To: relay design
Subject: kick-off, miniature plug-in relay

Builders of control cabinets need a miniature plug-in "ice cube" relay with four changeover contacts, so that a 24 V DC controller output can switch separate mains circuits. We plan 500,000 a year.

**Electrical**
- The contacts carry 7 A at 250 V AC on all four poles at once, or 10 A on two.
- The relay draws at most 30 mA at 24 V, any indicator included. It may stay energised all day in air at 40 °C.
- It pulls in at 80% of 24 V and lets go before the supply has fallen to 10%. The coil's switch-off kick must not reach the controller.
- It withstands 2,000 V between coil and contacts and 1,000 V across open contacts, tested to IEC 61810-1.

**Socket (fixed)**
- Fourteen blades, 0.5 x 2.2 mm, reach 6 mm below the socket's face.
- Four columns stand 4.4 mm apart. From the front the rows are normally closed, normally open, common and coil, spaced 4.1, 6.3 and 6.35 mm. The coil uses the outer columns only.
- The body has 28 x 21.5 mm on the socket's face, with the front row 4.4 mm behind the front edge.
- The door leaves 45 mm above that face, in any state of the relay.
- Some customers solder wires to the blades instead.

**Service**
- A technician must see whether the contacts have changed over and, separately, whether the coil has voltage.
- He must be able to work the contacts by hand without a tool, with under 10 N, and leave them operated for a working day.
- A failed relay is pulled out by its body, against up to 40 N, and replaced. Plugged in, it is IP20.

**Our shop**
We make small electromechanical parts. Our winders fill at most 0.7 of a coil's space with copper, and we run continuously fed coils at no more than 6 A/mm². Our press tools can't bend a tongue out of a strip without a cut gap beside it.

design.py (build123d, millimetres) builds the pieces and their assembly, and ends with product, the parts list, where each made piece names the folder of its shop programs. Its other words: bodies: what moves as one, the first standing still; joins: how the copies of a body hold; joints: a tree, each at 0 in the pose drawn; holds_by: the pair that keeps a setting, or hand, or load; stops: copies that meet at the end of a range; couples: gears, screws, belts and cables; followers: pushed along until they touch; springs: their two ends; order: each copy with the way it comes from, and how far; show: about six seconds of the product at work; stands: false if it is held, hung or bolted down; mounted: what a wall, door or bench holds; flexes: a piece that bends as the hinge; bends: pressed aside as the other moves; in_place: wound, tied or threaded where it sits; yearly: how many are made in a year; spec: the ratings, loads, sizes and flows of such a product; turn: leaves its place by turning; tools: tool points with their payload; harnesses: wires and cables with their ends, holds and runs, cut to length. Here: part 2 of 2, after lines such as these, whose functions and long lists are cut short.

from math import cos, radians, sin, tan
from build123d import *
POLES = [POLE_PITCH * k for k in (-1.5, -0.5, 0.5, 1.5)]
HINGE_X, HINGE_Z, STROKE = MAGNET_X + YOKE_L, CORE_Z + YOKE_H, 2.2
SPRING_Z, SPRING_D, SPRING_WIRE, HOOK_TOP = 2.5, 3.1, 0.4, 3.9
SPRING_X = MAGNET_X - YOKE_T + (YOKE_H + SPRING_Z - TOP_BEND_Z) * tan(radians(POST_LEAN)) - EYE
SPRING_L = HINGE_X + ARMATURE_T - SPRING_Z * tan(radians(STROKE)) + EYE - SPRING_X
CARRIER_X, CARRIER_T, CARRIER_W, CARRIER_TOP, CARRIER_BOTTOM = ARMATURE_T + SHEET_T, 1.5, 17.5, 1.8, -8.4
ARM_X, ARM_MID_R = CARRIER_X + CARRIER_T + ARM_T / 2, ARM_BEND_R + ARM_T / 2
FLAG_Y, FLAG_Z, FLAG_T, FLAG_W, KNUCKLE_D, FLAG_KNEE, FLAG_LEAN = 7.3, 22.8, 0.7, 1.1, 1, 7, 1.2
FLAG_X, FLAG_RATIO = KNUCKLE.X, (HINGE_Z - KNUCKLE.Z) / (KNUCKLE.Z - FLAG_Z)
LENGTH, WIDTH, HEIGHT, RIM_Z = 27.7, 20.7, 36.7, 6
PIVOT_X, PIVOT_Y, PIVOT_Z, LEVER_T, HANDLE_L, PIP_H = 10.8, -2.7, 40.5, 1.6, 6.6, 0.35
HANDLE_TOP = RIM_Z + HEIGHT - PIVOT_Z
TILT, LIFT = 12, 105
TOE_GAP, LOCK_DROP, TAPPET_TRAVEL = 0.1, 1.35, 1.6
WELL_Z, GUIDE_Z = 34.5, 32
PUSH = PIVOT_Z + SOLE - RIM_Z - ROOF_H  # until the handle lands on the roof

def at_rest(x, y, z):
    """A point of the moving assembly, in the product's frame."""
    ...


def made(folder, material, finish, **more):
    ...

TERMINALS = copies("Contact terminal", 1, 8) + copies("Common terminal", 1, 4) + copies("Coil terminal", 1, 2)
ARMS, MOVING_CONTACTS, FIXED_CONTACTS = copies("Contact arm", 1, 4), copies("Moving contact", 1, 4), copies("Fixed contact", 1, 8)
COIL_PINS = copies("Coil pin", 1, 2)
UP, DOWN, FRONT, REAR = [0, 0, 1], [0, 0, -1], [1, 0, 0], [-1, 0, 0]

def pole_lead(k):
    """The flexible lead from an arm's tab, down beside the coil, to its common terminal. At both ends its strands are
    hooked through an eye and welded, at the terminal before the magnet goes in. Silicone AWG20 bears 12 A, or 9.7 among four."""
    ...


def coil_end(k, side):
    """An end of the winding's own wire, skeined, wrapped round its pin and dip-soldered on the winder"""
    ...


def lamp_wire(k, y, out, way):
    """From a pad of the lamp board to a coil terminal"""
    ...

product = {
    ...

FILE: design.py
    "pieces": {
        "Base": made("base", "PBT-GF30 V0", "#dcd9d6 plastic"),
        "Contact terminal": made("contact_terminal", "brass C260", "silver", set=True),
        "Common terminal": made("common_terminal", "brass C260", "silver", set=True),
        "Coil terminal": made("coil_terminal", "brass C260", "silver", set=True),
        "Fixed contact": made("fixed_contact", "fine silver", "silver", set=True),
        "Moving contact": made("moving_contact", "fine silver", "silver", set=True),
        "Arc barrier": made("arc_barrier", "PA6 V0", "#d6d5cc plastic", set=True),
        "Flag": made("flag", "PA6 V0", "#f07818 plastic"),
        "Screw": {"bought": "ISO7045 M2.5x5"},  # with a locking patch
        "Yoke": made("yoke", "steel DC01", "zinc steel"),
        "Holder": made("holder", "PA6 V0", "#1e9fdc plastic"),
        "Bobbin": made("bobbin", "PA6 V0", "#d2d0cc plastic"),
        "Coil pin": made("coil_pin", "brass C260", "tin"),
        "Winding": made("winding", "copper winding", "copper"),
        "Core": made("core", "cold-heading steel C10C", "nickel", set=True),
        "Lamp board": made("lamp_board", "FR4", "white"),
        "Armature": made("armature", "steel DC01", "brass"),
        "Residual pin": made("residual_pin", "brass C260", "brass"),
        "Insulating sheet": made("insulating_sheet", "aramid paper", "#e6e3da plastic"),
        "Carrier": made("carrier", "PBT-GF30 V0", "#dddbd5 plastic", set=True),
        "Contact arm": made("contact_arm", "beryllium copper", "copper", flexible=True),  # mill-hardened C17410 strip
        "Return spring": made("return_spring", "stainless steel 304", "stainless steel"),
        "Cover": made("cover", "PC V0", "clear"),
        "Top plate": made("top_plate", "PA6 V0", "white plastic", set=True),
        "Test lever": made("test_lever", "PA6 V0", "#1e9fdc plastic"),
        "Tappet": made("tappet", "PC V0", "#1e9fdc plastic", flexible=True),
    },
    "bodies": {"frame": ["Base-1"],
               "armature": ["Armature-1", "Residual pin-1", "Insulating sheet-1", "Carrier-1", *ARMS],
               **{f"contact {k + 1}": [MOVING_CONTACTS[k]] for k in range(4)},
               "lever": ["Test lever-1"], "tappet": ["Tappet-1"], "flag": ["Flag-1"]},
    "joins": [*[[terminal, "Base-1", "stake"] for terminal in TERMINALS],
              *[[contact, terminal, "stake"] for contact, terminal in zip(FIXED_CONTACTS, TERMINALS)],
              *[["Carrier-1", arm, "overmould"] for arm in ARMS],
              *[[contact, arm, "stake"] for contact, arm in zip(MOVING_CONTACTS, ARMS)],
              ["Carrier-1", "Armature-1", "stake"], ["Residual pin-1", "Armature-1", "press"],
              ["Core-1", "Yoke-1", "stake"], ["Winding-1", "Bobbin-1", "linked"], ["Lamp board-1", "Holder-1", "glue"],
              *[[pin, "Bobbin-1", "press"] for pin in COIL_PINS], *[[pin, tag, "solder"] for pin, tag in zip(COIL_PINS, TERMINALS[-2:])],
              ["Arc barrier-1", "Base-1", "stake"], ["Top plate-1", "Cover-1", "stake"], ["Cover-1", "Base-1", "glue"], ["Cover-1", "Base-1", "snap"]],
    "joints": [{"name": "lever", "type": "turn-slide", "on": "frame", "moves": "lever", "at": [PIVOT_X, PIVOT_Y, PIVOT_Z], "axis": DOWN,
                "about": REAR, "range": {"slide": [0, PUSH], "turn": [-TILT, LIFT]}, "holds_by": ["Test lever-1", "Tappet-1"]},
               {"name": "tappet", "type": "slide", "on": "frame", "moves": "tappet", "at": [PIVOT_X, PIVOT_Y, WELL_Z], "axis": DOWN,
                "range": [0, TAPPET_TRAVEL]},
               {"name": "flag", "type": "hinge", "on": "frame", "moves": "flag", "at": [FLAG_X, FLAG_Y, FLAG_Z], "axis": [0, -1, 0],
                "range": [0, STROKE * FLAG_RATIO]},
               {"name": "armature", "type": "hinge", "on": "frame", "moves": "armature", "at": [HINGE_X, 0, HINGE_Z], "axis": [0, 1, 0],
                "range": [0, STROKE]},
               *[{"name": f"arm {k + 1}", "type": "hinge", "on": "armature", "moves": f"contact {k + 1}", "flexes": ARMS[k],
                  "at": at_rest(ARM_X, POLES[k], CARRIER_BOTTOM), "axis": [0, -1, 0], "range": [0, 2]} for k in range(4)]],
    "followers": [{"joint": "tappet", "between": ["Tappet-1", "Test lever-1"], "toward": -1},
                  {"joint": "armature", "between": ["Carrier-1", "Tappet-1"], "toward": -1},
                  *[{"joint": f"arm {k + 1}", "between": [MOVING_CONTACTS[k], FIXED_CONTACTS[k]], "toward": -1} for k in range(4)]],
    "couples": [{"follows": "flag", "drive": "armature", "ratio": FLAG_RATIO, "between": ["Flag-1", "Carrier-1"]}],
    "bends": [["Tappet-1", "Carrier-1"]],
    "stops": [{"joint": "armature", "at": 0, "between": ["Moving contact-1", "Fixed contact-5"]},
              {"joint": "armature", "at": STROKE, "between": ["Residual pin-1", "Core-1"]},
              {"joint": "tappet", "at": 0, "between": ["Tappet-1", "Test lever-1"]},
              {"joint": "tappet", "at": TAPPET_TRAVEL, "between": ["Tappet-1", "Arc barrier-1"]},
              *[{"joint": f"lever.{move}", "at": at, "between": ["Test lever-1", "Cover-1"]}
                for move, at in (("slide", 0), ("slide", PUSH), ("turn", -TILT), ("turn", LIFT))]],
    "springs": [{"copy": "Return spring-1", "from": ["frame", [SPRING_X, 0, HINGE_Z + SPRING_Z]],
                 "to": ["armature", [SPRING_X + SPRING_L, 0, HINGE_Z + SPRING_Z]]}],
    "harnesses": [*[pole_lead(k) for k in range(4)], coil_end(1, -1), coil_end(2, 1),
                  lamp_wire(1, -5.7, [0.4, 0.3, 1], [17, [-6.2, 4.4, 15.3], [-6.2, -3.6, 15.3]]), lamp_wire(2, 7.5, [0.55, -0.1, 1], [7.5])],
    "order": [
        {"put": TERMINALS},
        {"put": FIXED_CONTACTS[:4], "from": FRONT, "travel": 1.6},  # riveted while the terminals are loose
        {"put": FIXED_CONTACTS[4:], "from": REAR, "travel": 1.6},
        {"put": ["Base-1"], "from": DOWN, "travel": 16},  # pushed over the blades, which are then staked
        {"group": "motor", "steps": [
            {"put": ["Yoke-1"]},
            {"put": ["Holder-1"], "from": FRONT, "travel": 20},
            {"group": "coil", "steps": [{"put": ["Bobbin-1"]}, {"put": COIL_PINS, "from": DOWN, "travel": 4},
                                        {"put": ["Winding-1"], "in_place": "wound"}]},
            {"put": ["@coil"], "from": FRONT, "travel": 20},
            {"put": ["Core-1"], "from": FRONT, "travel": 20},
            {"put": ["Lamp board-1"], "path": [[4, 0, 0], [0, 8, 0]]},
            {"group": "rocker", "steps": [
                {"put": ARMS},
                {"put": MOVING_CONTACTS, "from": FRONT, "travel": 5},
                {"put": ["Carrier-1"], "from": UP, "travel": 20},  # moulded round the arms
                {"put": ["Insulating sheet-1"], "from": REAR, "travel": 6},
                {"group": "iron", "steps": [{"put": ["Armature-1"]}, {"put": ["Residual pin-1"], "from": REAR, "travel": 3}]},
                {"put": ["@iron"], "from": REAR, "travel": 6}]},
            {"put": ["@rocker"], "from": FRONT, "travel": 8},
            {"put": ["Return spring-1"], "from": UP, "travel": 6}]},
        {"put": ["@motor"], "from": UP, "travel": 20},
        {"put": ["Screw-1"], "from": DOWN, "travel": 14},  # then gap and overtravel are set by bending the fixed tags, which stand open
        {"put": ["Arc barrier-1"], "from": FRONT, "travel": 10},
        {"put": ["Flag-1"], "from": UP, "travel": 22},
        {"group": "hood", "steps": [
            {"put": ["Cover-1"]},
            {"put": ["Top plate-1"], "from": UP, "travel": 6},
            {"put": ["Test lever-1"], "turn": {"at": [PIVOT_X, PIVOT_Y, PIVOT_Z], "axis": REAR, "angle": 90}, "from": DOWN, "travel": 44},
            {"put": ["Tappet-1"], "from": DOWN, "travel": 36}]},
        {"put": ["@hood"], "from": UP, "travel": 36}],  # the hood lies on its roof, and the relay is pushed into it; then epoxy is run along the long sides
    "show": [{"move": {"lever.slide": PUSH}, "seconds": 0.7}, {"move": {"lever.slide": 0}, "seconds": 0.7},
             {"move": {"lever.turn": LIFT}, "seconds": 1.6}, {"light": True, "seconds": 1}, {"light": False, "seconds": 0.4},
             {"move": {"lever.turn": 0}, "seconds": 1.6}],
    "stands": False,
    "mounted": TERMINALS,
    # volts and amps are the contacts': 10 A on two poles, 7 A on all four; coil and lamp take 24 V DC
    "spec": {"size": [LENGTH, WIDTH, PIVOT_Z + HANDLE_TOP + PIP_H], "volts": 250, "amps": 10, "ip": 20,
             "mates": [["Base-1", "relay 14 blade"]],
             "swap": {"pull": UP, "grip": "Cover-1", "live": False, "tools": False}},
}
